Hi, I need a small research robot for the robotics course: a round floor robot with a ring of sonar and a working floor vacuum, so students can test navigation on a job whose result they can see. We'd build about ten a year. Our teaching workshop has plain machines, and students will assemble and mend the robots, so the boards should be easy to see and reach. Keep parts and bought-in work to about €2,500 each.

It has to pass between desk legs and under a bench rail, so no more than 460 mm across and 420 mm high. One person carries it, so 16 kg at most, plus 2 kg of instruments on board. It should turn on the spot, do at least 0.25 m/s, climb our 1:12 ramps and cross 5 mm door strips both ways. The sonar must look all round in steps of no more than 25°, from 0.2 m out to 8 m. The floors are hard and indoors. I'd like a cleaned strip at least 170 mm wide, crumbs up to 8 mm picked up, room for 0.15 litre of dirt, and emptying without tools.

Everything runs at 12 V, like our bench supplies, and a charge should last an hour and a half with the vacuum on. There must be a stop button that a palm can hit from above. It has to kill the wheels and the vacuum whatever the students' software is doing, and letting go of it must not start anything again.

The designer's answer:

**What the floor asks of it**

I size everything at the limits: 16 kg of robot and 2 kg of instruments, 18 kg or 177 N. On a 1:12 ramp the slope takes 14.7 N and rolling, at 3%, another 5.3 N. With 92 mm wheels that is 20 N × 0.046 m / 2 = 0.46 N m a wheel. A 5 mm door strip is harder. With 62 N on each driven wheel and a lever of 20.9 mm, each needs 1.3 N m for a moment.

Turning on the spot suggests two driven wheels on the centre line. With casters both in front and behind, an uneven floor could lift a driven wheel, so I use one caster at the rear and let three wheels carry the load. Two acetal skids, 10 mm above the floor, catch a forward tip.

**Eighteen transducers around a vacuum**

Range decides the sonar: small piezo sensors usually fade at about 4 m, so I choose 50 kHz electrostatic transducers. Each needs a holder 57 mm wide. Eighteen holders, 20° apart, just close up at their inner corners, with 0.8 mm between them, on a ring 410 mm across. Twenty-four would need about 509 mm, which is too wide. One ranging module serves all eighteen through reed relays. Eighteen modules would eat into the price.

The ring sits on top, with an open bore of 276 mm. The vacuum stands in that bore and leans back 30°, so air runs nearly straight from a nozzle at the front to the fan. Upright over the same nozzle, its body would reach 140 mm forward, past the 138 mm bore radius, and could not be lifted straight out.

Below the ring are two 4.76 mm aluminium decks, 406 mm across, with 117 mm posts between the levels: eight below and seven above. The middle deck carries the electronics on the right and the instruments on the left. Under it, a bent 3.04 mm chassis with trussed sides holds the drives.

An hour and a half at 75 W is 113 Wh. A lithium pack would save several kilograms, but costs more and needs supervised charging. Two 12 V 9 Ah sealed lead batteries hold 216 Wh, weigh 5.4 kg, and fit the mass limit. They lie across the rear, centred 113 mm behind the axle, and put about 30% of the weight on the caster when it trails.

The caster hangs under the battery tray. At three times its 53 N, less the batteries' own weight, the tray's wall sees about 12 N m. Beside the terminal notch and the screw slots 178 mm of sheet is left, 273 mm³, so 44 MPa. 5052 yields at about 190.

**Wheels, nozzle and air**

Each wheel has a 12 V brushed gearmotor giving 0.5 N m rated at 64 rpm and 1.5 N m at its peak. A wheel straight on the gearhead's shaft would send every door strip into the gearhead. Instead an Oldham coupling, good for 1.7 N m, drives a separate 8 mm stainless axle in two 608 bearings. With 100 N on the tyre, 27.7 mm outside the outer bearing, that bearing carries about 300 N against a static rating near 1.3 kN. The axle is stressed most at the cross-pin hole: 1.1 N m over 18 mm³, or 61 MPa. Sliding sideways under its standing load of 62 N, the tyre adds about 43 N at the floor, 46 mm below: 2 N m more, and 170 MPa in all. The steel yields at about 240. The hole's edge about doubles the stress, and each turn reverses it, so the axle's life under repeated sliding must be worked out.

A fixed nozzle close enough to clean would jam on ramps and strips. Mine hangs on two arms, pivoted in the drive brackets, with its sole 2 mm above the floor. It can rise 8.2°, 15 mm at the slot, and both edges of the sole are bevelled 7 mm high. A rubber bellows joins it to the fixed vacuum. The slot is 196 mm long, and four funnels narrowing to 14 mm lead crumbs in.

The fan is a 64 mm radial impeller on a 55 W motor. At 0.025 N m and 16,000 rpm the shaft gives 42 W. I expect about 11 litres a second, which is 19 m/s in the nozzle's 27 mm spigot. At 40% efficiency that leaves about 1.5 kPa, still to be tested.

**Making ten a year**

Ten sets don't pay for moulding tools, so the price picks the processes. Decks, chassis, tray and sheet brackets are laser-cut aluminium, bent where needed; screw holes that must line up across bends become slots. The drive bracket is milled from 6061, because the bearings, motor and dowels must line up. Posts, axles, hubs and skids are turned from bar. Sonar holders are sawn from aluminium angle and milled.

Housing, dust cup and nozzle are printed in PETG, the fan shroud in ABS. The nozzle's duct has a gabled roof so that it prints without supports inside. The hose is the exception: it needs a cuff, a bellows and a collar in one, so it is EPDM pressed in a small mould, the dearest tool here. Motors, bearings, tyres, caster, impeller, filter, transducers and switches are bought.

**Wires, assembly and emptying**

Three boards stack in a cage with clear acrylic floor and lid and open sides. The transducers' leads form two looms of nine, tested on the bench and laid through slots in the upper deck with their plugs on. Motor and battery leads rise through 19 mm grommets at the other end of the cage. Each battery has its own 15 A fuse. The worst draw, 24.7 A, is 12.4 A from each.

The stop button drops the relays that feed wheels and fan, without software. Only a separate start button arms them again. The stop button stands in the ring's bore with its head 19 mm above the ring's top. Its travel is at most 5 mm, so a flat hand can press it home before it meets the ring; a head below the ring's top would leave the hand on the ring. It sits on a flat 4.76 mm plate screwed under the ring. A blow of 200 N, 63.5 mm from the screws, gives 12.7 N m over 95 mm³, or 134 MPa, and 6061 yields at about 240. In 3.04 mm sheet it would be 327 MPa. The ring itself is such sheet and takes the same moment: its stress is still to be calculated, and a backing plate added if needed.

Assembly goes upward: drives into the chassis, tray and caster, nozzle, batteries, wheels, middle deck, boards, upper deck, sonar ring. The vacuum goes in last, on two rubber mounts in keyholes. To empty it, pull the fan's plug, lift the vacuum out by its handle and press the cup's catch.

**Against the brief**

- Size: met, 412 mm across and 397 mm high over the stop button, against 460 and 420. When it turns on the spot, its rear corners sweep a circle of 443 mm.
- Mass: the budget is 12.9 kg, but my tally of pieces comes nearer 14.3 kg. Both are under 16; to be weighed.
- Instruments: met. The 2 kg sit on the middle deck, about 36 mm from the nearest chassis screw. The charge socket and a loom take some of that space.
- Turning on the spot: met, by opposite wheel speeds.
- Speed: met, 6.7 rad/s × 0.046 m = 0.31 m/s, against 0.25.
- Ramp: short climbs are met, as the peak is 1.5 N m; long ones aren't shown. At the tallied 14.3 kg, with rolling guessed at 3%, the left wheel, under the instruments, needs about 0.46 of its rated 0.5 N m. At the 16 kg limit it needs the full 0.5, with nothing to spare, so the motors' heating on your longest ramp has to be worked out.
- Door strips: forwards, 1.3 of 1.5 N m, but with the instruments on the left that wheel may need nearly all of it at full weight. In reverse the caster meets the strip first with about 37% of the weight, and that takes nearly all the peak torque and a grip of about 0.6. Rolling uses up the rest, so neither way is shown at full weight: a larger caster wheel and stronger drives are needed before release. A strip narrower than the 14 mm slot can't drop into it: the sole is 220 mm wide, so (220 − 196) / 2 = 12 mm of flat sole at each end rides over the strip. To be tested.
- Sonar: steps met, 20° where 25° is allowed. The module is rated for 0.15 to 10.7 m; range to be tested in a room.
- Cleaned strip: the slot spans 196 mm; how evenly it cleans over that width is to be tested.
- Crumbs: 8 mm fits the 14 mm throats, but one that meets a rib between funnels may be pushed along. To be tested.
- Dirt: about 0.18 litre by estimate, to be checked by filling.
- Emptying without tools: met, though the cup can't come off in place because the middle deck surrounds it.
- Supply: met for running, 12 V; charging takes about 14 V, from a charger still to be chosen. The ranging module's bursts reach 400 V, so a guard for students who mend it must be designed.
- Run time: needs 52% of the batteries' nominal energy, or 59% with every motor at its rated load, 128 of 216 Wh; to be tested, as lead gives less at this current. I'd expect about two thirds. 7 Ah batteries in the same case size would have to give 67% and 76%, which is too much.
- Stop button: missed, as it works only while the relays are sound. A power relay welded shut would defeat it; the controller reads the drives' supply and can show that. A second power relay in series must drop with the same button, whichever other relay sticks. While one is stuck, neither the start button nor letting go of the stop button may start anything. Still to be worked out are a circuit that arms only when every relay has dropped, relays that carry the 24.7 A and let it check their contacts, and their room on the power board. Hitting the raised head with a flat hand is to be tested.
- Boards easy to see and reach: seeing is met, through the open sides and clear lid. Four screws free the lid, but it sits 39 mm under the upper deck and the vacuum must come out first, so reaching the boards is to be tested, and the cage changed if hands don't fit.
- Plain machines: they suit the sawn, turned and milled pieces. Whether your lathe can hold the axles' k5 bearing seats is a question for you; if not, axles are bought in.
- Price: not costed; the parts list must be priced against the €2,500. The shared ranging module, lead batteries, and cut and printed pieces serve it; the hose mould works against it.

The model that follows doesn't have the second relay and its circuit, the 400 V guard, the larger caster wheel or the stronger drives yet. They must be in before any robot is released to students. So must the other relays, motor bridges and converter: the boards are drawn with only sockets and the ranging module.

design.py (build123d, millimetres) builds the pieces and their assembly, and ends with product, the parts list, where each made piece names the folder of its shop programs. Its other words: bodies: what moves as one, the first standing still; joins: how the copies of a body hold; joints: a tree, each at 0 in the pose drawn; holds_by: the pair that keeps a setting, or hand, or load; stops: copies that meet at the end of a range; rolls: how it runs on the floor; springs: their two ends; cables: drawn only; order: each copy with the way it comes from, and how far; show: about six seconds of the product at work; along: threaded on before the wire is fixed; bends: pressed aside as the other moves; limbs: a latch, tab or flap that bends as part of its piece; carries: the load of its use; yearly: how many are made in a year; spec: the ratings, loads, sizes and flows of such a product; drives: what moves each axis; tools: tool points with their payload. Part 1 of 3:

FILE: design.py
"""Round two-wheeled research robot with a sonar ring and a floor vacuum. +x is forward."""

import math

from build123d import *


# ---- Stock and fasteners
T_DECK, T_SHEET, T_THIN = 4.76, 3.04, 1.9
M3_CLEAR, M4_CLEAR, CLINCH_HOLE, TAPPING_PILOT = 3.4, 4.5, 5.4, 2.3
WASHER_M4_T, WASHER_M6_T = 0.8, 1.6
EDGE_BREAK = 0.3  # on the cut edges of the chassis, the decks and the sonar plate, which hands meet
BEND_PLAY, PIN_PRESS, SEAT_PRESS = 2, 0.02, 0.005  # slots for screws across bends; interference of dowels, and of the k5 bearing seats

# ---- Storeys
DECK_R, UPPER_DECK_BORE_R = 203, 141
RING_R, RING_BORE_R = 205, 138
POST_D, POST_L, POST_THREAD = 9.525, 117, 10
MID_TOP = 136
MID_UNDER = MID_TOP - T_DECK
UPPER_UNDER = MID_TOP + POST_L
UPPER_TOP = UPPER_UNDER + T_DECK
RING_UNDER = UPPER_TOP + POST_L
RING_TOP = RING_UNDER + T_SHEET
LOWER_POST_R, UPPER_POST_R = 195, 149
UPPER_POST_ANGLES = (0, 30, 90, 150, 210, 270, 330)
LOWER_POST_ANGLES = (*UPPER_POST_ANGLES, 180)
OPENING_X, OPENING_Y, OPENING_CORNER = (-31, 91), (-44, 72), 12

# ---- Sonar ring
SONARS = 18
SONAR_ANGLES = [k * 360 // SONARS for k in range(SONARS)]
HOLDER_R, HOLDER_W, HOLDER_H, HOLDER_LEG, HOLDER_T = 202, 57, 47.625, 38.1, 3.175
HOLDER_BORE, SONAR_DROP = 38.6, 25.4
HOLDER_SCREW_R, HOLDER_SCREW_PITCH = 172, 30
SONAR_SCREW_GRID, SONAR_SCREW_HOLE = (48, 21), 3.3
SONAR_D, SONAR_FRONT = 38.4, 4  # 600-series electrostatic transducer
SONAR_FLANGE_D, SONAR_FLANGE_T, SONAR_BACK_D, SONAR_BACK = 43, 2.4, 39, 3
RETAINER_W, RETAINER_H, RETAINER_T, RETAINER_GAP, SONAR_TAB_W = 56, 43.6, 4, 0.3, 3  # the gap lets the screws draw the retainer onto the flange
LOOM_D, CLIP_REACH, CLIP_TAB = 6, 10, 2
LOOM_R = UPPER_POST_R + CLIP_REACH
LOOM_DROPS, LOOM_SLOT_W = (265, 25), 7  # the looms, with their plugs on, are laid into the upper deck through slots from its bore
DECK_CLIP_R, DECK_CLIP_ANGLES = 174, (52, 114)
UNDER_CLIP_ANGLE = 238
TIE_HEIGHTS, TIE_W = ((267, 283), (267,)), 3.6
POST_TIE_Z, POST_TIE_SPAN, TIED_POST_ANGLE = 163, 8.3, 30
# The stop button stands in the ring's bore, with its head above the ring, so that a palm meets it first
STOP_R, STOP_ANGLE, STOP_Z = 84, 290, RING_UNDER
STOP_BRACKET_W, STOP_BRACKET_R, STOP_SCREW_R, STOP_SCREW_PITCH = 36, (66, 154.5), 147.5, 20

# ---- Wheels and drives
WHEEL_D, HUB_D, HUB_W, HUB_Y = 92, 82, 26, 155
HUB_SEAT_D, HUB_LIP, HUB_BORE, HUB_EDGES = 78, 2, 8.03, (0.5, 1)
DISH_D, DISH_FLOOR_D, DISH_DEPTH = 48, 38, 13
TYRE_STRETCH, CUFF_STRETCH = 2, 1  # what the free tyre and the cuffs of filter and hose are under size
AXLE_Z = WHEEL_D / 2
PIN_D, PIN_L, PIN_Y, PIN_HOLE = 3, 20, HUB_Y + 2, 3.03  # the drive pin slides in by hand, and the hub's slot shuts it in
PIN_SLOT = (22.5, 3.1, 4)
BEARING_D, BEARING_BORE, BEARING_W = 22, 8, 7  # 608 ball bearing
SEAT_D = BEARING_BORE + SEAT_PRESS
BRACKET_Y, BRACKET_L, BRACKET_W, BRACKET_BASE = 144, 64, 48, 19
BRACKET_FOOT, BRACKET_WALL, WALL_TOP, PEDESTAL_L, PEDESTAL_TOP = 6, 6, 27, 24, 15
SEAT_DEPTH, SEAT_LEAD, LIP_D, END_PLAY, ACCESS_D = 21.3, 0.5, 19.6, 0.3, 6
FOOT_SCREWS = [(x, y) for x in (-18, 18) for y in (-52, -30)]
FOOT_DOWELS, DOWEL_D, DOWEL_L = [(-18, -41), (18, -41)], 4, 10
KEEPER_SCREWS, KEEPER_THREAD, KEEPER_SIZE = [(-17, -7), (17, -7)], 7.5, (46, 28)
MOTOR_Y = BRACKET_Y - BRACKET_L
GEARBOX_D, GEARBOX_L, MOTOR_D, MOTOR_L, ENCODER_L = 37, 26, 35, 31, 13
SHAFT_OFFSET, SHAFT_D, SHAFT_L, SHAFT_FLAT, PILOT_D, MOTOR_PCD = 7, 6, 20, 2.5, 12, 31  # 37 mm gearhead face
COUPLING_D, COUPLING_L, COUPLING_Y, COUPLING_SCREWS = 19, 25, 90, (5, 20)
AXLE_Y, AXLE_END, AXLE_STUB, AXLE_FLAT_L, COLLAR_D, AXLE_THREAD = 105, 179, 16, 11, 11, 6
OUTER_BEARING_Y = BRACKET_Y - END_PLAY / 2 - BEARING_W
INNER_BEARING_Y = BRACKET_Y - SEAT_DEPTH + END_PLAY / 2
DISH_Y = HUB_Y + HUB_W - DISH_DEPTH
THREAD_Y, RELIEF_D, RELIEF_W = DISH_Y - 0.5, 4.6, 2
SPACER_L = HUB_Y - OUTER_BEARING_Y - BEARING_W

# ---- Chassis
FLOOR_TOP = AXLE_Z - BRACKET_BASE
FLOOR_UNDER = FLOOR_TOP - T_SHEET
SIDE_Y, FLANGE_Y, FLOOR_FRONT, SIDE_FRONT, SIDE_CHIN = 152.2, 173, 90, 136, 40
BEND_OUT = 2 * T_SHEET
WINDOWS = ([(-10, 113), (52, 60), (99, 113)], [(55, 48), (120, 48), (120, 113)])
WINDOW_CORNER = 3
AXLE_SLOT_W, AXLE_SLOT_L = 14, 38
FLANGE_SCREWS = [(x, y) for x in (-40, 20, 78) for y in (-164.5, 164.5)]
TAB_Y, TAB_Z = 122, (58, 122)
TAB_SCREWS = [(y, z) for y in (-135, 135) for z in (72, 108)]
SKID_D, SKID_GAP, SKID_NOSE, SKIDS = 19.05, 10, 6, [(76, -45), (76, 45)]

# ---- Batteries and caster
BATTERY_L, BATTERY_W, BATTERY_H = 151, 65, 94  # 12 V 9 Ah, in the usual 7 Ah case
BATTERY_FRONT, TERMINAL_IN, TERMINAL_PITCH = -66, 12, 45
TERMINAL_H, TERMINAL_L, TERMINAL_W, TERMINAL_T, RECEPTACLE_L = 4.6, 10, 4.8, 0.8, 13  # F1 tabs, bent flat toward the battery's middle
FUSE_IN, FUSE_BLOCK = 26, (24, 24, 22)
BATTERY_REAR = BATTERY_FRONT - BATTERY_H
TRAY_W, TRAY_UNDER, TRAY_TOP, TRAY_NOTCH = 300, 49, 123, (112, 62)
SEAT_PAD, SEAT_PAD_Y = (80, 110, 6), 85
WALL_PAD_T, WALL_PAD_FOOT, WALL_PAD_NOTCH = 3, 56, (106, 63.5)  # it covers the whole wall and overlaps the notch's edges, so that no terminal can meet metal
BATTERY_Z = TRAY_UNDER + T_SHEET + SEAT_PAD[2] + BATTERY_W / 2
TRAY_WALL_X = BATTERY_FRONT + WALL_PAD_T
TAB_X = TRAY_WALL_X + T_SHEET
SIDE_REAR = TAB_X + BEND_OUT + 1
STRAP_W, STRAP_T, STRAP_BEND, STRAP_Z = 15, 1.5, 2, (77, 106)
ANCHOR_X, STRAP_END, BUCKLE_X, BUCKLE_L, STRAP_PULL, STRAP_RISE = -44, -34, -89, 26, 32, 7.5  # the free end, by which a strap is pulled tight
BUCKLE_BAR_X, BUCKLE_BAR, TAIL_T = 10.5, 4.2, 2 * STRAP_T + 0.1  # the tail is doubled round the bar
CASTER_X, CASTER_PLATE, CASTER_HOLES, CASTER_PLATE_T = -137, 38, 28, 2
CASTER_WHEEL_D, CASTER_WHEEL_W, CASTER_TRAIL = 35, 14, 15

# ---- Electronics cage
CAGE_Y, CAGE_PLATE, CAGE_GRID, CAGE_T = -102, (188, 110), (174, 98), 3
CAGE_POST_AF, CAGE_POST_L, CAGE_STUD_L, CAGE_POST_THREAD, STUD_RELIEF = 7.938, 72, 7.5, 11, 1.5
LID_UNDER = MID_TOP + CAGE_T + CAGE_POST_L
BOARD, BOARD_GRID, BOARD_T, BOARD_HOLE, BOARD_CORNER = (136, 92), (126, 82), 1.6, 3.2, 3
STANDOFFS = {"Power board": 10, "Sonar board": 25, "Controller board": 15}
BOARD_Z = {name: MID_TOP + sum(list(STANDOFFS.values())[: k + 1]) + k * BOARD_T for k, name in enumerate(STANDOFFS)}
CAGE_GROMMETS, GROMMET_LIP = [(82, 22), (82, -20)], 2
DECK_GROMMET, LOOM_GROMMET = (19, 22), (10, 13)  # bore and hole; the deck's pass an XT60 plug
MAIN_SWITCH, START_BUTTON = (48, -10), (16, -10)
RANGER, RANGER_AT, RANGER_LIFT = (56, 45), (-28, 14), 3
JACK_AT = (-36, 124)
# Width, depth and height of the JST XH, JST VH, IDC and XT60PW (male and female) right-angle sockets.
CONNECTORS = {"XH2": (7.4, 11.5, 6.1), "XH3": (9.9, 11.5, 6.1), "XH4": (12.4, 11.5, 6.1), "XH5": (14.9, 11.5, 6.1), "XH6": (17.4, 11.5, 6.1), "XH10": (27.4, 11.5, 6.1),
              "VH2": (8, 14.9, 8.5), "IDC10": (20.4, 13.3, 8.9), "XT60M": (15.6, 16.35, 8.3), "XT60F": (15.6, 15.35, 8.3)}
POWER_PINS = {"VH2": (3.96, 1.7), "XT60M": (7.2, 2.7), "XT60F": (7.2, 2.7)}  # pitch and hole
SOCKET_WALL, PLUG_IN, PLUG_OUT, XT60_OUT = 0.8, 6, 3, 8
# The serial line has three ways, the panel four and the encoders five, so that none of their leads fits another's socket.
SOCKETS = {  # board, kind, edge and place along the edge
    "battery": ("Power board", "XT60M", "front", 26),
    "charge": ("Power board", "VH2", "front", 12),
    "panel": ("Power board", "XH4", "front", 0.5),
    "left motor": ("Power board", "XH2", "front", -11),
    "right motor": ("Power board", "XH2", "front", -25),
    "fan": ("Power board", "XT60F", "rear", 20),
    "stop": ("Power board", "XH2", "rear", 0),
    "power ribbon": ("Power board", "IDC10", "side", 40),
    "right loom": ("Sonar board", "XH10", "rear", -14.5),
    "left loom": ("Sonar board", "XH10", "rear", 14.5),
    "select in": ("Sonar board", "XH6", "front", 0),
    "bus in": ("Sonar board", "XH2", "side", -45),
    "left encoder": ("Controller board", "XH5", "front", 20),
    "right encoder": ("Controller board", "XH5", "front", -20),
    "select out": ("Controller board", "XH6", "front", 0),
    "bus out": ("Controller board", "XH2", "side", -45),
    "serial": ("Controller board", "XH3", "side", 42),
    "control ribbon": ("Controller board", "IDC10", "side", 8),
}
UNPLUGGED = ("serial", "power ribbon", "control ribbon")

# ---- Vacuum: its own z runs up the body from the nozzle, its x toward the front
LEAN, VACUUM_X, VACUUM_Z = 30, 114, 35
VACUUM = Pos(VACUUM_X, 0, VACUUM_Z) * Rot(0, -LEAN, 0)
SHELL, SEAM, COLLAR = 2.4, 228, 17
SEAM_SECTION = (90, -100, 26, 34)  # width, back, front, corner radius
CUP_ROWS = [(92, 44, -22, 22, 20), (112, 59, -40, 24, 24), (136, 72, -56, 25, 28), (163, 83, -75, 26, 31), (187, 88, -90, 26, 33), (SEAM - COLLAR, *SEAM_SECTION)]
HOUSING_ROWS = [(SEAM + COLLAR, *SEAM_SECTION), (270, 90, -104, 26, 34), (300, 89, -106, 25, 34), (327, 84, -104, 21, 34), (342, 78, -99, 16, 33)]
CROWN, CROWN_T, CROWN_EDGE = HOUSING_ROWS[-1][0], 3, 8
HANDLE_W, HANDLE_TOP, HANDLE_FEET, HANDLE_BAR, HANDLE_ROOM = 22, 377, (-91, 8), 10, 70
BEAD_X, BEAD_Z, BEAD_W, BEAD_H = 3, (280, 315), 4, 1.2
FAN_X = (SEAM_SECTION[1] + SEAM_SECTION[2]) / 2
PIPE_D, PIPE_WALL, PIPE_Z = 31.75, 1.6, (78, 106)
MOUTH_Z, RIB_TOP, FLAP_BOSS, FLAP, FLAP_T, FLAP_ROOT, FLAP_SCREWS = 144, 163, (31, 20), (38, 33), 1, -20, [(-24.5, -5.5), (-24.5, 5.5)]
MOUTH = Pos(0, 0, MOUTH_Z) * Rot(0, LEAN, 0)  # the inlet's mouth inside the cup lies level
HOSE_Z, HOSE_WALL, HOSE_FOLDS, HOSE_CLAMP_Z, HOSE_CLAMP_W = (25, 37, 79, 91), 2.5, 5, 27, 9  # cuff, bellows and collar
COLLAR_Z, COLLAR_HOLE, COLLAR_OUTSIDE = 85, 38, 44
HOSE_BRACKET_W, HOSE_BRACKET_TONGUE, HOSE_BRACKET_END, HOSE_BRACKET_SCREWS = 56, -29, 130, [(120, -16), (120, 16)]
SHROUD_T, SHROUD_LIP, LIP_WALL, SHROUD_PLAY, EYE_D, SPIGOT_D = 3, 13, 4, 0.5, 32, 38
SEAM_GAP, LEDGE, LEDGE_INSET, GASKET_T = 0.5, 15, 7, 3  # the foam gasket is squeezed by a third between the shroud's lip and the cup's ledge
# The cup hooks on a wide tongue behind and snaps onto a narrow catch in front, so it fits one way only
HOOK_Z, HOOK_DEPTH, TONGUE_W, TONGUE_T, CATCH_W, CATCH_PLAY = -4.2, 1.8, 20, 3, 12, 0.3
CATCH_BACK, CATCH_FOOT, CATCH_TOP, CATCH_TRAVEL, BUTTON_H, BUTTON_OUT = 4, -9, 11.5, 2.5, 9, 3
SPRING_D, SPRING_WIRE, SPRING_L, SPRING_FREE, SPRING_Z = 5, 0.5, 11.5, 16, -4.5
SHROUD_SCREWS = [(FAN_X + x, y) for x in (-52, 52) for y in (-16, 16)]
FAN_SPACER_D, FAN_SPACER_L, FAN_GRID, FAN_PLATE = 6.35, 18, (56, 52), (66, 62)
IMPELLER_D, IMPELLER_H, IMPELLER_GAP, VANES, IMPELLER_HUB, FAN_SET_Z = 64, 13, 1.5, 8, 15, 5
FAN_MOTOR_D, FAN_MOTOR_L, FAN_PILOT, FAN_SCREWS, FAN_SHAFT_D, FAN_SHAFT_L, FAN_SHAFT_FLAT = 38, 57, 13, 25, 3.175, 16, 1.3  # 550 motor face
FAN_MOTOR_Z = SEAM + FAN_SPACER_L + T_THIN
FILTER_D, FILTER_L = 62, 58
PAD_X, PAD_W, PAD_TOP = -108, 32, 284
# Two rubber mounts on the vacuum's back drop into keyholes of the cradle and click past their necks
MOUNT_Z, MOUNT_BORE, MOUNT_WAIST, MOUNT_D, MOUNT_LIP, SLEEVE_FLANGE = (238, 276), 6, 9, 14, 1.6, 0.8
MOUNT_L, KEYHOLE_D, KEYHOLE_NECK, KEYHOLE_L = T_SHEET + 2 * MOUNT_LIP, 16, 8.4, 16
ROCKER_X, ROCKER_Z, ROCKER_CUT = 28, 270, (19, 13)
VENTS, VENT_AT, VENT_SIZE, VENT_PITCH = 5, (-45, 315), (26, 3.5), 9
INLET_AT, INLET_Y, INLET_FLANGE, INLET_SCREWS, INLET_BOSS = (-62, 286), 46, (34, 16, 2.5), 25, 8  # XT60E panel plug
CRADLE_W, CRADLE_TOE, CRADLE_HEEL, CRADLE_FOOT_X, CRADLE_HEAD_X = 80, -38, -170, -50, -160

# ---- Nozzle
NOZZLE_W, NOZZLE_BACK, NOZZLE_Z, SOLE_Z = 220, 97, 14, 2
NOZZLE_SECTION = [(NOZZLE_BACK, NOZZLE_Z), (148, NOZZLE_Z), (151, 29), (155, 33), (155, 39), (151, 42), (130, 58), (104, 58), (NOZZLE_BACK, 50)]
SLOT_X, DUCT_W, DUCT_END, DUCT_MIDDLE, DUCT_THROAT = 122.5, 14, 15, 22, 13  # the duct deepens toward the hose, so that the air keeps its speed
DUCT_L, SPIGOT_TOP = 196, HOSE_Z[1]
SOLE_FLAT, SOLE_BEVEL = (108, 130), 7  # the sole is bevelled both ways, to ride onto edges
SOLE_SCREWS, SOLE_SEAT = [(x, y) for x in (103, 142) for y in (-104, 104)], 3
FUNNELS, FUNNEL_THROAT, FUNNEL_MOUTH, FUNNEL_TOP = 4, 14, 42, 12  # they lead crumbs of 10 mm to the slot
# The nozzle floats on two arms, which rest on the chassis floor; two heels under that floor end its lift
PIVOT_X, PIVOT_Z, PIVOT_D, PIVOT_L, PIVOT_THREAD, EYE_R = 19, 35.5, 5, 10, 8, 6
ARM_Y, ARM_W, ARM_FOOT, ARM_TOP, HEEL_X, HEEL_W = MOTOR_Y - PIVOT_L / 2, 9, 78, 46, 84, 30
HEEL_REACH = math.hypot(FLOOR_FRONT - EDGE_BREAK - PIVOT_X, PIVOT_Z - FLOOR_UNDER)
NOZZLE_LIFT = math.degrees(math.asin((PIVOT_Z - NOZZLE_Z) / HEEL_REACH) - math.asin((PIVOT_Z - FLOOR_UNDER) / HEEL_REACH))

FOOT = (Align.CENTER, Align.CENTER, Align.MIN)
HEAD = (Align.CENTER, Align.CENTER, Align.MAX)
UP, DOWN, FORE, AFT, LEFT, RIGHT = (0, 0, 1), (0, 0, -1), (1, 0, 0), (-1, 0, 0), (0, 1, 0), (0, -1, 0)


def polar(radius, angle):
    return radius * math.cos(math.radians(angle)), radius * math.sin(math.radians(angle))


def corners(size, x=0, y=0):
    return [(x + i * size[0] / 2, y + j * size[1] / 2) for i in (-1, 1) for j in (-1, 1)]


def on(point, normal=UP):
    """A place whose z axis stands on a face."""
    return Plane(origin=point, z_dir=normal).location


def outline(points):
    with BuildSketch() as sketch:
        with BuildLine():
            Polyline(*points, close=True)
        make_face()
    return sketch.sketch


def bent(points, thickness, radius):
    """Section of a sheet along its middle line, with that inside radius at each corner."""
    with BuildSketch() as sketch:
        with BuildLine():
            FilletPolyline(*points, radius=radius + thickness / 2)
        trace(line_width=thickness)
    return sketch.sketch


def turned(*points):
    """A round solid from its half section, in (radius, z)."""
    with BuildPart() as piece:
        with BuildSketch(Plane.XZ):
            add(outline(points))
        revolve(axis=Axis.Z)
    return piece.part


def drill(places, diameter, depth, tip=False):
    """Holes into the piece that is being built, each down the z axis of its place."""
    point = [(0, -depth - 0.3 * diameter)] if tip else [(0, -depth)]
    with Locations(*places):
        add(turned((0, 0), (diameter / 2, 0), (diameter / 2, -depth), *point), mode=Mode.SUBTRACT)


def rounds(points, diameter):
    """Round holes in the sketch that is being drawn."""
    with Locations(*points):
        Circle(diameter / 2, mode=Mode.SUBTRACT)


def cut_edges(sheet, thickness):
    """The edges along a sheet's outline and round its openings, on both faces; plain holes and screw slots are left out."""
    skins = [face for face in sheet.faces() if all(abs(edge.length - thickness) > 0.001 for edge in face.edges())]
    edges = [edge for face in skins for wire in face.wires() if wire.length > 100 for edge in wire.edges()]
    return [edge for edge in edges if edges.count(edge) == 1]


LOWER_POSTS = [polar(LOWER_POST_R, a) for a in LOWER_POST_ANGLES]
UPPER_POSTS = [polar(UPPER_POST_R, a) for a in UPPER_POST_ANGLES]
CLIP_ANGLES = [a for a in SONAR_ANGLES if a not in UPPER_POST_ANGLES]
HOLDER_TAPS = [(HOLDER_R - HOLDER_SCREW_R, hand * HOLDER_SCREW_PITCH / 2) for hand in (-1, 1)]
CAGE_POSTS = corners(CAGE_GRID, y=CAGE_Y)
BOARD_POSTS = corners(BOARD_GRID, y=CAGE_Y)
DECK_GROMMETS = [(x, CAGE_Y + y) for x, y in CAGE_GROMMETS]
LOOM_HOLES = [polar(LOOM_R, a) for a in LOOM_DROPS]
CASTER_SCREWS = corners((CASTER_HOLES, CASTER_HOLES), CASTER_X)
CRADLE_FEET, CRADLE_HEADS = [[(x, y) for y in (-26, 26)] for x in (CRADLE_FOOT_X, CRADLE_HEAD_X)]
PIVOT_HOLES = [(hand * PIVOT_X, PIVOT_Z - AXLE_Z) for hand in (-1, 1)]  # one bracket serves both sides
STOP_SCREWS = [(STOP_SCREW_R, hand * STOP_SCREW_PITCH / 2) for hand in (-1, 1)]
STOP_FRAME = Rot(0, 0, STOP_ANGLE)
MOTOR_SCREWS = [(x, SHAFT_OFFSET + z) for x, z in (polar(MOTOR_PCD / 2, a) for a in (0, 60, 120, 180))]
ACCESS_HOLES = [MOTOR_SCREWS[0], MOTOR_SCREWS[-1]]
FAN_POSTS = corners(FAN_GRID, FAN_X)
HUB_TAPS = [on((hand * IMPELLER_HUB / 2, 0, FAN_SET_Z), (hand, 0, 0)) for hand in (1, -1)]  # opposite each other, for balance


# ======== Made pieces: base


def make_chassis(brushed=True):
    half = T_SHEET / 2
    side, flange_z = SIDE_Y - half, MID_UNDER - half
    with BuildPart() as piece:
        with BuildSketch(Plane.YZ.offset(SIDE_REAR)):
            add(bent([(-FLANGE_Y, flange_z), (-side, flange_z), (-side, FLOOR_UNDER + half), (side, FLOOR_UNDER + half), (side, flange_z), (FLANGE_Y, flange_z)], T_SHEET, T_SHEET))
        extrude(amount=FLOOR_FRONT - SIDE_REAR)
        low, high = FLOOR_UNDER + BEND_OUT + 1, MID_UNDER - BEND_OUT - 1
        with BuildSketch(Plane.XZ.offset(SIDE_Y - T_SHEET), Plane.XZ.offset(-SIDE_Y)) as cheek:
            add(outline([(FLOOR_FRONT, low), (SIDE_FRONT, SIDE_CHIN), (SIDE_FRONT, MID_UNDER - 1), (FLOOR_FRONT + 18, MID_UNDER - 1), (FLOOR_FRONT + 6, high), (FLOOR_FRONT, high)]))
            fillet(cheek.vertices().group_by(Axis.X)[-1], WINDOW_CORNER)
        extrude(amount=T_SHEET)
        with BuildSketch(Plane.XY.offset(TAB_Z[0])):  # tabs for the battery tray
            for hand in (-1, 1):
                add(bent([(SIDE_REAR + 1, hand * side), (TAB_X + half, hand * side), (TAB_X + half, hand * TAB_Y)], T_SHEET, T_SHEET))
        extrude(amount=TAB_Z[1] - TAB_Z[0])
        with BuildSketch(Plane.XZ) as truss:
            for window in WINDOWS:
                add(outline(window))
            fillet(truss.vertices(), WINDOW_CORNER)
            with Locations((0, AXLE_Z + AXLE_SLOT_L / 2)):
                SlotCenterToCenter(AXLE_SLOT_L, AXLE_SLOT_W, rotation=90)
            with Locations(*[(ANCHOR_X, z) for z in STRAP_Z]):
                Circle(CLINCH_HOLE / 2)
        extrude(amount=SIDE_Y, both=True, mode=Mode.SUBTRACT)
        with BuildSketch(Plane.XY.offset(FLOOR_UNDER)):
            for hand in (-1, 1):
                with Locations(*[(hand * x, hand * (BRACKET_Y + y)) for x, y in FOOT_SCREWS]):
                    Circle(M4_CLEAR / 2)
                pilot, follower = [(hand * x, hand * (BRACKET_Y + y)) for x, y in FOOT_DOWELS]
                with Locations(pilot):
                    Circle(DOWEL_D / 2 + 0.1)
                with Locations(follower):
                    SlotCenterToCenter(2, DOWEL_D + 0.2)
            with Locations(*SKIDS):
                Circle(M4_CLEAR / 2)
        extrude(amount=T_SHEET, mode=Mode.SUBTRACT)
        drill([(x, y, MID_UNDER) for x, y in FLANGE_SCREWS], CLINCH_HOLE, T_SHEET)
        drill([on((TAB_X, y, z), AFT) for y, z in TAB_SCREWS], CLINCH_HOLE, T_SHEET)
        if brushed:
            chamfer(cut_edges(piece.part, T_SHEET), EDGE_BREAK)
    return piece.part


def make_battery_tray():
    half = T_SHEET / 2
    with BuildPart() as piece:
        with BuildSketch(Plane.XZ):
            add(bent([(BATTERY_REAR, TRAY_UNDER + half), (TRAY_WALL_X + half, TRAY_UNDER + half), (TRAY_WALL_X + half, TRAY_TOP)], T_SHEET, T_SHEET))
        extrude(amount=TRAY_W / 2, both=True)
        fillet(piece.edges().filter_by(Axis.Z).group_by(Axis.X)[0], 4)
        with BuildSketch(Plane.YZ.offset(TRAY_WALL_X)):  # notch for the terminals and levelling slots
            with Locations((0, TRAY_TOP)):
                RectangleRounded(TRAY_NOTCH[0], 2 * (TRAY_TOP - TRAY_NOTCH[1]), 4)
            with Locations(*TAB_SCREWS):
                SlotCenterToCenter(3, M4_CLEAR + 0.7, rotation=90)
        extrude(amount=T_SHEET, mode=Mode.SUBTRACT)
        drill([(x, y, TRAY_UNDER + T_SHEET) for x, y in CASTER_SCREWS], CLINCH_HOLE, T_SHEET)
    return piece.part


def make_seat_pad():
    with BuildPart() as piece:
        with BuildSketch():
            RectangleRounded(*SEAT_PAD[:2], 5)
        extrude(amount=SEAT_PAD[2])
    return piece.part


def make_wall_pad():
    """Drawn flat: its x runs across the robot, and its y is the height above the floor."""
    with BuildPart() as piece:
        with BuildSketch():
            with Locations((0, (WALL_PAD_FOOT + TRAY_TOP) / 2)):
                RectangleRounded(TRAY_W, TRAY_TOP - WALL_PAD_FOOT, 2)
            with Locations((0, TRAY_TOP)):
                RectangleRounded(WALL_PAD_NOTCH[0], 2 * (TRAY_TOP - WALL_PAD_NOTCH[1]), 4, mode=Mode.SUBTRACT)
            rounds(TAB_SCREWS, 11)
        extrude(amount=WALL_PAD_T)
    return piece.part


def make_strap():
    side, rear = SIDE_Y + STRAP_T / 2, BATTERY_REAR - STRAP_T / 2
    with BuildPart() as piece:
        with BuildSketch():
            add(bent([(BUCKLE_X + STRAP_PULL, -side - STRAP_RISE), (BUCKLE_X + 1 + STRAP_RISE, -side - STRAP_RISE), (BUCKLE_X + 1, -side), (rear, -side), (rear, side), (STRAP_END, side)], STRAP_T, STRAP_BEND))
        extrude(amount=STRAP_W / 2, both=True)
        drill([on((ANCHOR_X, SIDE_Y + STRAP_T, 0), LEFT)], M4_CLEAR, STRAP_T)
    return piece.part


def make_strap_tail():
    """A loop round the buckle's bar, with both ends under the anchor screw; the origin is the buckle's."""
    half, end, anchor = STRAP_T / 2, STRAP_END - BUCKLE_X, ANCHOR_X - BUCKLE_X
    back, over, upper = BUCKLE_BAR_X - BUCKLE_BAR / 2 - half, STRAP_T + BUCKLE_BAR + half, TAIL_T - half
    with BuildPart() as piece:
        with BuildSketch(Plane.XZ):
            add(bent([(end, half), (back, half), (back, over), (BUCKLE_BAR_X + 5, over), (STRAP_PULL, upper), (end, upper)], STRAP_T, STRAP_BEND))
        extrude(amount=STRAP_W / 2, both=True)
        drill([(anchor, 0, TAIL_T)], M4_CLEAR, TAIL_T)
    return piece.part


def make_drive_bracket():
    """The origin is on the axle, in the outer face."""
    base, foot, wall = -BRACKET_BASE, BRACKET_FOOT - BRACKET_BASE, BRACKET_WALL - BRACKET_L
    outer = lambda x, z: on((x, 0, z), LEFT)
    with BuildPart() as piece:
        with BuildSketch(Plane.YZ):
            add(outline([(0, base), (0, PEDESTAL_TOP), (-PEDESTAL_L, PEDESTAL_TOP), (-PEDESTAL_L, foot), (wall, foot), (wall, WALL_TOP), (-BRACKET_L, WALL_TOP), (-BRACKET_L, base)]))
        extrude(amount=BRACKET_W / 2, both=True)
        seat = BEARING_D / 2
        with Locations(outer(0, 0)):
            add(turned((0, 0), (seat + SEAT_LEAD, 0), (seat, -SEAT_LEAD), (seat, -SEAT_DEPTH), (0, -SEAT_DEPTH)), mode=Mode.SUBTRACT)
        drill([outer(0, 0)], LIP_D, PEDESTAL_L)
        drill([outer(0, 0)], PILOT_D, BRACKET_L)
        drill([outer(*p) for p in ACCESS_HOLES], ACCESS_D, PEDESTAL_L)
        drill([outer(*p) for p in KEEPER_SCREWS], 3, KEEPER_THREAD)
        drill([outer(*p) for p in KEEPER_SCREWS], 2.5, KEEPER_THREAD + 3, tip=True)
        drill([on((x, wall, z), LEFT) for x, z in MOTOR_SCREWS], M3_CLEAR, BRACKET_WALL)
        drill([on((x, wall, z), LEFT) for x, z in PIVOT_HOLES], 4, BRACKET_WALL)
        drill([(x, y, foot) for x, y in FOOT_SCREWS], 4, BRACKET_FOOT)
        drill([(x, y, foot) for x, y in FOOT_DOWELS], DOWEL_D - PIN_PRESS, BRACKET_FOOT)
    return piece.part


def make_bearing_keeper():
    with BuildPart() as piece:
        with BuildSketch():
            RectangleRounded(*KEEPER_SIZE, 4)
            rounds([(0, 0)], LIP_D)
            rounds([(x, -z) for x, z in KEEPER_SCREWS], M3_CLEAR)
        extrude(amount=T_THIN)
    return piece.part


def axle_section():
    """(radius, z) from the coupling end to the thread's tip."""
    stub, seat, collar, thread, edge = SHAFT_D / 2 - 0.01, SEAT_D / 2, COLLAR_D / 2, AXLE_THREAD / 2, 0.5
    inner, outer, relief, end = INNER_BEARING_Y + BEARING_W - AXLE_Y, OUTER_BEARING_Y - AXLE_Y, THREAD_Y - AXLE_Y, AXLE_END - AXLE_Y
    return [(stub - edge, 0), (stub, edge), (stub, AXLE_STUB), (seat - edge, AXLE_STUB), (seat, AXLE_STUB + edge), (seat, inner), (collar, inner), (collar, outer), (seat, outer),
            (seat, relief - edge), (seat - edge, relief), (RELIEF_D / 2, relief), (RELIEF_D / 2, relief + RELIEF_W), (thread, relief + RELIEF_W), (thread, end - 0.8), (thread - 0.8, end)]


def make_axle():
    with BuildPart() as piece:
        add(turned((0, 0), *axle_section(), (0, AXLE_END - AXLE_Y)))
        with Locations((0, -SHAFT_FLAT, 0)):
            Box(SHAFT_D, SHAFT_D, AXLE_FLAT_L, align=(Align.CENTER, Align.MAX, Align.MIN), mode=Mode.SUBTRACT)
        drill([on((BEARING_BORE, 0, PIN_Y - AXLE_Y), FORE)], PIN_HOLE, 2 * BEARING_BORE)
    return piece.part


def make_axle_spacer():
    with BuildPart() as piece:
        Cylinder(COLLAR_D / 2, SPACER_L, align=FOOT)
        drill([(0, 0, SPACER_L)], HUB_BORE, SPACER_L)
    return piece.part


def make_wheel_hub():
    rim, seat, bore, floor = HUB_D / 2, HUB_SEAT_D / 2, HUB_BORE / 2, HUB_W - DISH_DEPTH
    back, front = HUB_EDGES
    with BuildPart() as piece:
        add(turned((bore, 0), (rim - back, 0), (rim, back), (rim, HUB_LIP), (seat, HUB_LIP), (seat, HUB_W - HUB_LIP), (rim, HUB_W - HUB_LIP), (rim, HUB_W - front), (rim - front, HUB_W),
                   (DISH_D / 2, HUB_W), (DISH_FLOOR_D / 2, floor), (bore, floor)))
        with BuildSketch():
            SlotOverall(*PIN_SLOT[:2])
        extrude(amount=PIN_SLOT[2], mode=Mode.SUBTRACT)
    return piece.part


def make_skid():
    radius, height = SKID_D / 2, FLOOR_UNDER - SKID_GAP
    with BuildPart() as piece:
        Cylinder(radius, height, align=HEAD)
        fillet(piece.edges().sort_by(Axis.Z)[0], SKID_NOSE)
        drill([(0, 0, 0)], 4, height)
    return piece.part


# ======== Made pieces: decks and sonar ring


def make_middle_deck():
    with BuildPart() as piece:
        with BuildSketch():
            Circle(DECK_R)
            with Locations((sum(OPENING_X) / 2, sum(OPENING_Y) / 2)):
                RectangleRounded(OPENING_X[1] - OPENING_X[0], OPENING_Y[1] - OPENING_Y[0], OPENING_CORNER, mode=Mode.SUBTRACT)
            with Locations(*FLANGE_SCREWS):
                SlotCenterToCenter(BEND_PLAY, M4_CLEAR, rotation=90, mode=Mode.SUBTRACT)
            rounds(LOWER_POSTS + CRADLE_FEET + HOSE_BRACKET_SCREWS + [polar(DECK_CLIP_R, a) for a in DECK_CLIP_ANGLES], M4_CLEAR)
            rounds(CAGE_POSTS, 4)
            rounds(BOARD_POSTS, 3)
            rounds(DECK_GROMMETS, DECK_GROMMET[1])
            rounds([JACK_AT], 8.3)
        extrude(amount=T_DECK)
        chamfer(cut_edges(piece.part, T_DECK), EDGE_BREAK)
    return piece.part


def make_upper_deck():
    with BuildPart() as piece:
        with BuildSketch():
            Circle(DECK_R)
            Circle(UPPER_DECK_BORE_R, mode=Mode.SUBTRACT)
            rounds(LOWER_POSTS + UPPER_POSTS + [polar(UPPER_POST_R, UNDER_CLIP_ANGLE)], M4_CLEAR)
            with Locations(*CRADLE_HEADS):
                SlotCenterToCenter(BEND_PLAY, M4_CLEAR, mode=Mode.SUBTRACT)
            rounds(LOOM_HOLES, LOOM_GROMMET[1])
            with Locations(*[Rot(0, 0, a) * Pos(LOOM_R, 0) for a in LOOM_DROPS]):
                Rectangle(LOOM_R - UPPER_DECK_BORE_R + 1, LOOM_SLOT_W, align=(Align.MAX, Align.CENTER), mode=Mode.SUBTRACT)
        extrude(amount=T_DECK)
        chamfer(cut_edges(piece.part, T_DECK), EDGE_BREAK)
    return piece.part


def make_sonar_plate():
    with BuildPart() as piece:
        with BuildSketch():
            Circle(RING_R)
            Circle(RING_BORE_R, mode=Mode.SUBTRACT)
            rounds(UPPER_POSTS + [polar(UPPER_POST_R, a) for a in CLIP_ANGLES], M4_CLEAR)
            with PolarLocations(HOLDER_SCREW_R, SONARS):
                rounds([(0, -HOLDER_SCREW_PITCH / 2), (0, HOLDER_SCREW_PITCH / 2)], M3_CLEAR)
            with Locations(STOP_FRAME):
                rounds(STOP_SCREWS, M4_CLEAR)
        extrude(amount=T_SHEET)
        chamfer(cut_edges(piece.part, T_SHEET), EDGE_BREAK)
    return piece.part


def make_stop_bracket():
    """A flat plate under the ring; its x runs outward from the robot's middle."""
    shelf, foot = STOP_BRACKET_R
    with BuildPart() as piece:
        with Locations((shelf, 0, STOP_Z)):
            Box(foot - shelf, STOP_BRACKET_W, T_DECK, align=(Align.MIN, Align.CENTER, Align.MAX))
        fillet(piece.edges().filter_by(Axis.Z).group_by(Axis.X)[0], 12)
        fillet(piece.edges().filter_by(Axis.Z).group_by(Axis.X)[-1], 4)
        drill([(STOP_R, 0, STOP_Z)], 16.3, T_DECK)
        drill([(x, y, STOP_Z) for x, y in STOP_SCREWS], CLINCH_HOLE, T_DECK)
    return piece.part


def make_post():
    ends = [on((0, 0, POST_L)), on((0, 0, 0), DOWN)]
    with BuildPart() as piece:
        Cylinder(POST_D / 2, POST_L, align=FOOT)
        chamfer(piece.edges().filter_by(GeomType.CIRCLE), 0.4)
        drill(ends, 4, POST_THREAD)
        drill(ends, 3.3, POST_THREAD + 3, tip=True)
    return piece.part


def make_sonar_holder():
    """A length of angle; the origin is in the middle of its heel, and the face looks along -x."""
    with BuildPart() as piece:
        with BuildSketch(Plane.XZ):
            add(outline([(0, 0), (HOLDER_LEG, 0), (HOLDER_LEG, HOLDER_T), (HOLDER_T, HOLDER_T), (HOLDER_T, HOLDER_H), (0, HOLDER_H)]))
        extrude(amount=HOLDER_W / 2, both=True)
        drill([on((0, 0, SONAR_DROP), AFT)], HOLDER_BORE, HOLDER_T)
        drill([on((0, y, z), AFT) for y, z in corners(SONAR_SCREW_GRID, y=SONAR_DROP)], SONAR_SCREW_HOLE, HOLDER_T)
        drill([(x, y, HOLDER_T) for x, y in HOLDER_TAPS], 3, HOLDER_T)
    return piece.part


def make_transducer_retainer():
    with BuildPart() as piece:
        with BuildSketch(Plane.XY.offset(-RETAINER_GAP)):
            RectangleRounded(RETAINER_W, RETAINER_H, 9)
        extrude(amount=RETAINER_GAP - SONAR_FLANGE_T - RETAINER_T)
        with BuildSketch():  # seat for the flange, open above and below
            Circle(SONAR_FLANGE_D / 2 + 0.5)
            Rectangle(20, RETAINER_H)
        extrude(amount=-SONAR_FLANGE_T, mode=Mode.SUBTRACT)
        drill([(0, 0, 0)], SONAR_BACK_D + 0.6, SONAR_FLANGE_T + RETAINER_T)
        with Locations((SONAR_BACK_D / 2, 0, 0)):  # notch for the cover's terminal, which keeps the transducer from turning
            Box(5, SONAR_TAB_W + 0.3, SONAR_FLANGE_T + RETAINER_T, align=HEAD, mode=Mode.SUBTRACT)
        drill([(x, y, 0) for x, y in corners(SONAR_SCREW_GRID)], TAPPING_PILOT, SONAR_FLANGE_T + RETAINER_T)
    return piece.part


# ======== Made pieces: electronics cage


def cage_plate(holes, notches=()):
    with BuildPart() as piece:
        with BuildSketch():
            RectangleRounded(*CAGE_PLATE, 4)
            rounds(corners(CAGE_GRID), M4_CLEAR)
            for points, diameter in holes:
                rounds(points, diameter)
            for x, y in notches:
                with Locations((CAGE_PLATE[0] / 2, y)):
                    SlotCenterToCenter(CAGE_PLATE[0] - 2 * x, DECK_GROMMET[1] + 2 * GROMMET_LIP + 2, mode=Mode.SUBTRACT)
        extrude(amount=CAGE_T)
    return piece.part


def make_cage_floor():
    return cage_plate([(corners(BOARD_GRID), 10)], CAGE_GROMMETS)


def make_cage_lid():
    return cage_plate([([MAIN_SWITCH], 6.3), ([START_BUTTON], 12.3)])


def make_cage_post():
    with BuildPart() as piece:
        with BuildSketch():
            RegularPolygon(CAGE_POST_AF / 2, 6, major_radius=False)
        extrude(amount=CAGE_POST_L)
        add(turned((0, 0), (1.5, 0), (1.5, -STUD_RELIEF), (2, -STUD_RELIEF), (2, 0.5 - CAGE_STUD_L), (1.5, -CAGE_STUD_L), (0, -CAGE_STUD_L)))
        drill([(0, 0, CAGE_POST_L)], 4, CAGE_POST_THREAD)
        drill([(0, 0, CAGE_POST_L)], 3.3, CAGE_POST_THREAD + 3, tip=True)
    return piece.part


def bare_board(holes=()):
    with BuildPart() as piece:
        with BuildSketch():
            RectangleRounded(*BOARD, BOARD_CORNER)
            rounds(corners(BOARD_GRID), BOARD_HOLE)
            for point, diameter in holes:
                rounds([point], diameter)
        extrude(amount=BOARD_T)
    return piece.part


def make_power_board():
    holes = []
    for _, kind, edge, along in SOCKETS.values():
        if kind in POWER_PINS:
            x, (pitch, diameter) = BOARD[0] / 2 - CONNECTORS[kind][1], POWER_PINS[kind]
            holes += [((x if edge == "front" else -x, along + hand * pitch / 2), diameter) for hand in (-1, 1)]
    return bare_board(holes)


def make_sonar_board():
    return bare_board()


def make_controller_board():
    return bare_board()


# ======== Made pieces: vacuum


def section(width, back, front, radius, inset=0):
    with BuildSketch() as sketch:
        with Locations(((front + back) / 2, 0)):
            RectangleRounded(front - back - 2 * inset, width - 2 * inset, radius - inset)
    return sketch.sketch


def hull(rows, collar, crown=0):
    """A smooth body through the rows (z, section, inset), with a straight collar at the seam, and the edge of its top rounded."""
    with BuildPart() as piece:
        for z, *shape in rows:
            with BuildSketch(Plane.XY.offset(z)):
                add(section(*shape))
        loft()
        with BuildSketch(Plane.XY.offset(SEAM)):
            add(section(*(rows[0] if collar > 0 else rows[-1])[1:]))
        extrude(amount=collar)
        if crown:
            fillet(piece.faces().sort_by(Axis.Z)[-1].edges(), crown)
    return piece.part


def make_dust_cup():
    _, back, front, _ = SEAM_SECTION
    neck, floor, bore = CUP_ROWS[0][0], CUP_ROWS[1][0], PIPE_D - 2 * PIPE_WALL
    room = [*[(*row, SHELL + 0.6) for row in CUP_ROWS[1:-1]], (*CUP_ROWS[-1], LEDGE_INSET)]
    with BuildPart() as piece:
        add(hull(CUP_ROWS, -COLLAR))
        add(hull(room, -COLLAR), mode=Mode.SUBTRACT)
        with BuildSketch(Plane.XY.offset(SEAM)):  # the mouth, down to the gasket's ledge
            add(section(*SEAM_SECTION, SHELL))
        extrude(amount=-LEDGE, mode=Mode.SUBTRACT)
        split(bisect_by=Plane.XY.offset(SEAM - SEAM_GAP), keep=Keep.BOTTOM)
        with BuildSketch(Plane.XY.offset(SEAM - SEAM_GAP)):  # lead-in
            add(section(*SEAM_SECTION, SHELL - 0.7))
        extrude(amount=-1.7, taper=25, mode=Mode.SUBTRACT)
        for x, width, height in ((back, TONGUE_W, TONGUE_T + 1), (front, CATCH_W, HOOK_Z - CATCH_FOOT)):  # windows for tongue and catch
            with Locations((x, 0, SEAM + HOOK_Z)):
                Box(2 * SHELL + 1, width + 1, height, align=HEAD, mode=Mode.SUBTRACT)
        with BuildPart(mode=Mode.PRIVATE) as chimney:  # the inlet, with a boss for its flap and a rib to the back wall
            with BuildSketch(Plane.XY.offset(floor)):
                Circle(bore / 2 + SHELL)
                Rectangle(*FLAP_BOSS, align=(Align.MAX, Align.CENTER))
                Rectangle(-back, SHELL, align=(Align.MAX, Align.CENTER))
            extrude(amount=RIB_TOP - floor)
            split(bisect_by=Plane(MOUTH), keep=Keep.BOTTOM)
            add(hull([(*row, SHELL / 2) for row in CUP_ROWS], -COLLAR), mode=Mode.INTERSECT)
        add(chimney.part)
        drill([on((0, 0, neck), DOWN)], bore, MOUTH_Z + PIPE_D / 2 - neck)
        seat = PIPE_D / 2 + 0.125
        add(turned((0, neck), (seat, neck), (seat, PIPE_Z[1]), (bore / 2, PIPE_Z[1] + SHELL), (0, PIPE_Z[1] + SHELL)), mode=Mode.SUBTRACT)
        drill([MOUTH * Pos(x, y, 0) for x, y in FLAP_SCREWS], TAPPING_PILOT, 10)
    return piece.part


def make_inlet_flap():
    """The air lifts it; when the fan stops it lies down and keeps the dirt in."""
    with BuildPart() as piece:
        with BuildSketch():
            SlotOverall(*FLAP)
            Rectangle(*FLAP_BOSS, align=(Align.MAX, Align.CENTER))
            rounds(FLAP_SCREWS, 3)
        extrude(amount=FLAP_T)
    return piece.part


def make_cup_seal():
    with BuildPart() as piece:
        with BuildSketch():
            add(section(*SEAM_SECTION, SHELL + 2 * SHROUD_PLAY))
            add(section(*SEAM_SECTION, SHELL + SHROUD_PLAY + LIP_WALL), mode=Mode.SUBTRACT)
        extrude(amount=GASKET_T)
    return piece.part


def make_cup_catch():
    """Thumb button and barb in one slide; z = 0 is the seam."""
    back, wall = CATCH_BACK + CATCH_TRAVEL, SEAM_SECTION[2] - SHELL
    face, barb, button = wall - SHROUD_PLAY, wall + HOOK_DEPTH, SEAM_SECTION[2] + BUTTON_OUT
    with BuildPart() as piece:
        with BuildSketch(Plane.XZ) as shape:
            add(outline([(back, CATCH_FOOT), (face, CATCH_FOOT), (barb, HOOK_Z - 0.8), (barb, HOOK_Z), (face, HOOK_Z), (face, CATCH_PLAY), (button, CATCH_PLAY), (button, BUTTON_H), (wall, BUTTON_H),
                         (wall, CATCH_TOP), (back, CATCH_TOP)]))
            fillet(shape.vertices().group_by(Axis.X)[-1], 1.5)
        extrude(amount=CATCH_W / 2, both=True)
        drill([on((back, 0, SPRING_Z), AFT)], SPRING_D + 0.5, SPRING_L - CATCH_TRAVEL)
    return piece.part


def make_catch_spring():
    return ring(SPRING_D - 2 * SPRING_WIRE, SPRING_D, SPRING_L)


def handle():
    rear, front = HANDLE_FEET
    with BuildPart() as piece:
        with BuildSketch(Plane.XZ) as loop:
            add(outline([(rear, CROWN - CROWN_T / 2), (rear + 4, HANDLE_TOP), (front - 4, HANDLE_TOP), (front, CROWN - CROWN_T / 2)]))
            fillet(loop.vertices().group_by(Axis.Y)[-1], 16)
            with Locations(((rear + front) / 2, CROWN)):
                RectangleRounded(HANDLE_ROOM, 2 * (HANDLE_TOP - HANDLE_BAR - CROWN), 8, mode=Mode.SUBTRACT)
        extrude(amount=HANDLE_W / 2, both=True)
        fillet([e for e in piece.edges() if abs(e.center().Y) > HANDLE_W / 2 - 0.1 and e.center().Z > CROWN], 3)
    return piece.part


def beads():
    """A bead on each shoulder of the housing, which follows its skin."""
    with BuildPart() as piece:
        with BuildSketch(Plane.XZ):
            with Locations((BEAD_X, sum(BEAD_Z) / 2)):
                SlotOverall(BEAD_Z[1] - BEAD_Z[0], BEAD_W, rotation=90)
        extrude(amount=SEAM_SECTION[0], both=True)
        add(hull([(*row, -BEAD_H) for row in HOUSING_ROWS], COLLAR), mode=Mode.INTERSECT)
    return piece.part

def make_vacuum_housing():
    room = [*[(*row, SHELL) for row in HOUSING_ROWS[:-1]], (CROWN - CROWN_T, *HOUSING_ROWS[-1][1:], SHELL - 0.8)]
    half, front = SEAM_SECTION[0] / 2, SEAM_SECTION[2]
    with BuildPart() as piece:
        add(hull(HOUSING_ROWS, COLLAR, CROWN_EDGE))
        add(beads())
        add(hull(room, COLLAR, CROWN_EDGE - SHELL), mode=Mode.SUBTRACT)
        add(handle())
        with BuildSketch(Plane.XY.offset(SEAM)):  # pad for the cradle
            with Locations((PAD_X, 0)):
                Rectangle(12, PAD_W, align=(Align.MIN, Align.CENTER))
        extrude(amount=PAD_TOP - SEAM)
        with BuildSketch(Plane.XY.offset(SEAM)):  # bosses for the shroud
            with Locations(*[(x + math.copysign(2, x - FAN_X), y) for x, y in SHROUD_SCREWS]):
                RectangleRounded(14, 9, 1)
        extrude(amount=11)
        with Locations((front - SHELL + 0.4, 0, SEAM)):  # guide for the catch, and the notch for its button
            Box(13, 2 * CATCH_W, CATCH_TOP + 3, align=(Align.MAX, Align.CENTER, Align.MIN))
        for x, height in ((front - SHELL, CATCH_TOP), (front + 1, BUTTON_H)):
            with Locations((x, 0, SEAM)):
                Box(x - CATCH_BACK, CATCH_W + 2 * CATCH_PLAY, height + CATCH_PLAY, align=(Align.MAX, Align.CENTER, Align.MIN), mode=Mode.SUBTRACT)
        with BuildSketch(Plane.YZ.offset(ROCKER_X)):  # switch panel
            with Locations((0, ROCKER_Z - 3)):
                RectangleRounded(32, 32, 5)
        extrude(amount=-4.2)
        with BuildSketch(Plane.YZ.offset(ROCKER_X)):
            with Locations((0, ROCKER_Z - 14)):
                SlotOverall(24, 4)
        extrude(amount=1)
        with BuildSketch(Plane.YZ.offset(ROCKER_X)):
            with Locations((0, ROCKER_Z)):
                Rectangle(*ROCKER_CUT)
        extrude(amount=-8, mode=Mode.SUBTRACT)
        with BuildSketch(Plane.YZ.offset(ROCKER_X - 2)):  # the panel is 2 thick at the switch's catches
            with Locations((0, ROCKER_Z)):
                Rectangle(ROCKER_CUT[0] + 4, ROCKER_CUT[1])
        extrude(amount=-6, mode=Mode.SUBTRACT)
        with BuildSketch(Plane.XZ):
            with Locations(VENT_AT):
                with GridLocations(VENT_PITCH, 0, VENTS, 1):
                    SlotOverall(*VENT_SIZE, rotation=90)
        extrude(amount=half + 5, both=True, mode=Mode.SUBTRACT)
        width, _, height = CONNECTORS["XT60M"]
        with BuildSketch(Plane.XZ.offset(-INLET_Y)):  # seat for the fan's panel plug
            with Locations(INLET_AT):
                RectangleRounded(INLET_FLANGE[0] + 2, INLET_FLANGE[1] + 2, 4)
        extrude(amount=INLET_BOSS)
        with BuildSketch(Plane.XZ.offset(-INLET_Y)):
            with Locations(INLET_AT):
                Rectangle(width + 0.6, height + 0.6)
                with GridLocations(INLET_SCREWS, 0, 2, 1):
                    Circle(TAPPING_PILOT / 2)
        extrude(amount=INLET_BOSS, mode=Mode.SUBTRACT)
        drill([on((x, y, SEAM), DOWN) for x, y in SHROUD_SCREWS], TAPPING_PILOT, 9)
        drill([on((PAD_X, 0, z), AFT) for z in MOUNT_Z], 5, 10)
    return piece.part


def make_fan_shroud():
    """Bulkhead between cup and housing; its top face is at the seam."""
    inset, (_, back, front, _) = SHELL + SHROUD_PLAY, SEAM_SECTION
    with BuildPart() as piece:
        with BuildSketch():
            add(section(*SEAM_SECTION, inset))
        extrude(amount=-SHROUD_LIP)
        chamfer(piece.faces().sort_by(Axis.Z)[0].edges(), SHROUD_PLAY)
        with BuildSketch(Plane.XY.offset(-SHROUD_T)):
            add(section(*SEAM_SECTION, inset + LIP_WALL))
            rounds([(FAN_X, 0)], SPIGOT_D)
            rounds(SHROUD_SCREWS, 11)
            with Locations((CATCH_BACK - SHELL, 0)):
                Rectangle(front, 2 * CATCH_W, align=(Align.MIN, Align.CENTER), mode=Mode.SUBTRACT)
        extrude(amount=-SHROUD_LIP, mode=Mode.SUBTRACT)
        with Locations((CATCH_BACK, 0, 0)):  # pocket for the catch and its spring
            Box(front, CATCH_W + 2 * CATCH_PLAY, -CATCH_FOOT, align=(Align.MIN, Align.CENTER, Align.MAX), mode=Mode.SUBTRACT)
        with Locations((back + SHELL - HOOK_DEPTH, 0, HOOK_Z)):  # tongue
            Box(HOOK_DEPTH + LIP_WALL, TONGUE_W, TONGUE_T, align=(Align.MIN, Align.CENTER, Align.MAX))
        drill([(FAN_X, 0, 0)], EYE_D, SHROUD_LIP)
        drill([(x, y, 0) for x, y in FAN_POSTS + SHROUD_SCREWS], M3_CLEAR, SHROUD_T)
        drill([(x, y, -SHROUD_T) for x, y in SHROUD_SCREWS], 6.2, SHROUD_LIP)
    return piece.part


def make_fan_motor_plate():
    with BuildPart() as piece:
        with BuildSketch():
            RectangleRounded(*FAN_PLATE, 5)
            rounds([(0, 0)], FAN_PILOT + 0.2)
            rounds(corners(FAN_GRID) + [(-FAN_SCREWS / 2, 0), (FAN_SCREWS / 2, 0)], M3_CLEAR)
            rounds([(0, -13), (0, 13)], 6)
        extrude(amount=T_THIN)
    return piece.part


def make_fan_spacer():
    with BuildPart() as piece:
        Cylinder(FAN_SPACER_D / 2, FAN_SPACER_L, align=FOOT)
        drill([(0, 0, FAN_SPACER_L)], 3, FAN_SPACER_L)
    return piece.part


def make_standpipe():
    with BuildPart() as piece:
        with BuildSketch(Plane.XY.offset(PIPE_Z[0])):
            Circle(PIPE_D / 2)
            Circle(PIPE_D / 2 - PIPE_WALL, mode=Mode.SUBTRACT)
        extrude(amount=PIPE_Z[1] - PIPE_Z[0])
    return piece.part


def make_cradle():
    half = T_SHEET / 2
    slope = lambda z: (VACUUM_X + (PAD_X - MOUNT_LIP - half) / math.cos(math.radians(LEAN)) - (z - VACUUM_Z) * math.tan(math.radians(LEAN)), z)
    low, high = MID_TOP + half, UPPER_UNDER - half
    with BuildPart() as piece:
        with BuildSketch(Plane.XZ):
            add(bent([(CRADLE_TOE, low), slope(low), slope(high), (CRADLE_HEEL, high)], T_SHEET, T_SHEET))
        extrude(amount=CRADLE_W / 2, both=True)
        drill([(x, y, MID_TOP + T_SHEET) for x, y in CRADLE_FEET] + [(x, y, UPPER_UNDER) for x, y in CRADLE_HEADS], CLINCH_HOLE, T_SHEET)
        with BuildSketch(Plane(VACUUM * Plane.YZ.offset(PAD_X - MOUNT_LIP).location)):  # keyholes
            with Locations(*[(0, z) for z in MOUNT_Z]):
                Circle(MOUNT_WAIST / 2)
                Rectangle(KEYHOLE_NECK, KEYHOLE_L, align=(Align.CENTER, Align.MIN))
                with Locations((0, KEYHOLE_L)):
                    Circle(KEYHOLE_D / 2)
        extrude(amount=-T_SHEET, mode=Mode.SUBTRACT)
    return piece.part


def hose_section():
    """(radius, z) up the outside, down the collar's bore to the edge of its lip, and on from there down the inside."""
    foot, low, high, top = HOSE_Z
    bore, grip, cuff, collar, groove = PIPE_D / 2, (PIPE_D - CUFF_STRETCH) / 2, PIPE_D / 2 + HOSE_WALL, COLLAR_OUTSIDE / 2, COLLAR_HOLE / 2
    folds = [(bore + (1, 4.5)[k % 2], low + 2 + k * (high - low - 4) / (2 * HOSE_FOLDS)) for k in range(2 * HOSE_FOLDS + 1)]
    outside = [(cuff, foot), (cuff, low), *[(r + 1.5, z) for r, z in folds], (collar, high), (collar, COLLAR_Z), (groove, COLLAR_Z), (groove, COLLAR_Z + T_SHEET), (groove + 1.5, COLLAR_Z + T_SHEET), (groove, top)]
    mouth = [(bore + 1.7, top), (bore + 0.4, top - 1.5), (bore + 0.4, COLLAR_Z - 1), (bore - 0.9, high + 1.5)]
    inside = [(bore + 0.1, high + 1.5), (bore + 1.4, COLLAR_Z - 1), (bore + 2.4, COLLAR_Z - 1), (bore + 2.4, high), *folds[::-1], (grip, low), (grip, foot + 1), (bore, foot)]
    return outside, mouth, inside


def make_hose():
    """A cuff for the nozzle, a bellows that lets it float, and a collar whose thin lip the standpipe stretches by 6 %."""
    outside, mouth, inside = hose_section()
    return turned(*outside, *mouth, *inside)


def make_hose_bracket():
    """Holds the hose's collar under the middle deck, square to the vacuum."""
    half = T_SHEET / 2
    tongue, flange = (VACUUM * Pos(HOSE_BRACKET_TONGUE, 0, COLLAR_Z + half)).position, MID_UNDER - half
    knee = tongue.X + (flange - tongue.Z) / math.tan(math.radians(LEAN))
    with BuildPart() as piece:
        with BuildSketch(Plane.XZ):
            add(bent([(tongue.X, tongue.Z), (knee, flange), (HOSE_BRACKET_END, flange)], T_SHEET, T_SHEET))
        extrude(amount=HOSE_BRACKET_W / 2, both=True)
        drill([VACUUM * Pos(0, 0, COLLAR_Z + T_SHEET)], COLLAR_HOLE, T_SHEET)
        drill([(x, y, MID_UNDER) for x, y in HOSE_BRACKET_SCREWS], CLINCH_HOLE, T_SHEET)
    return piece.part
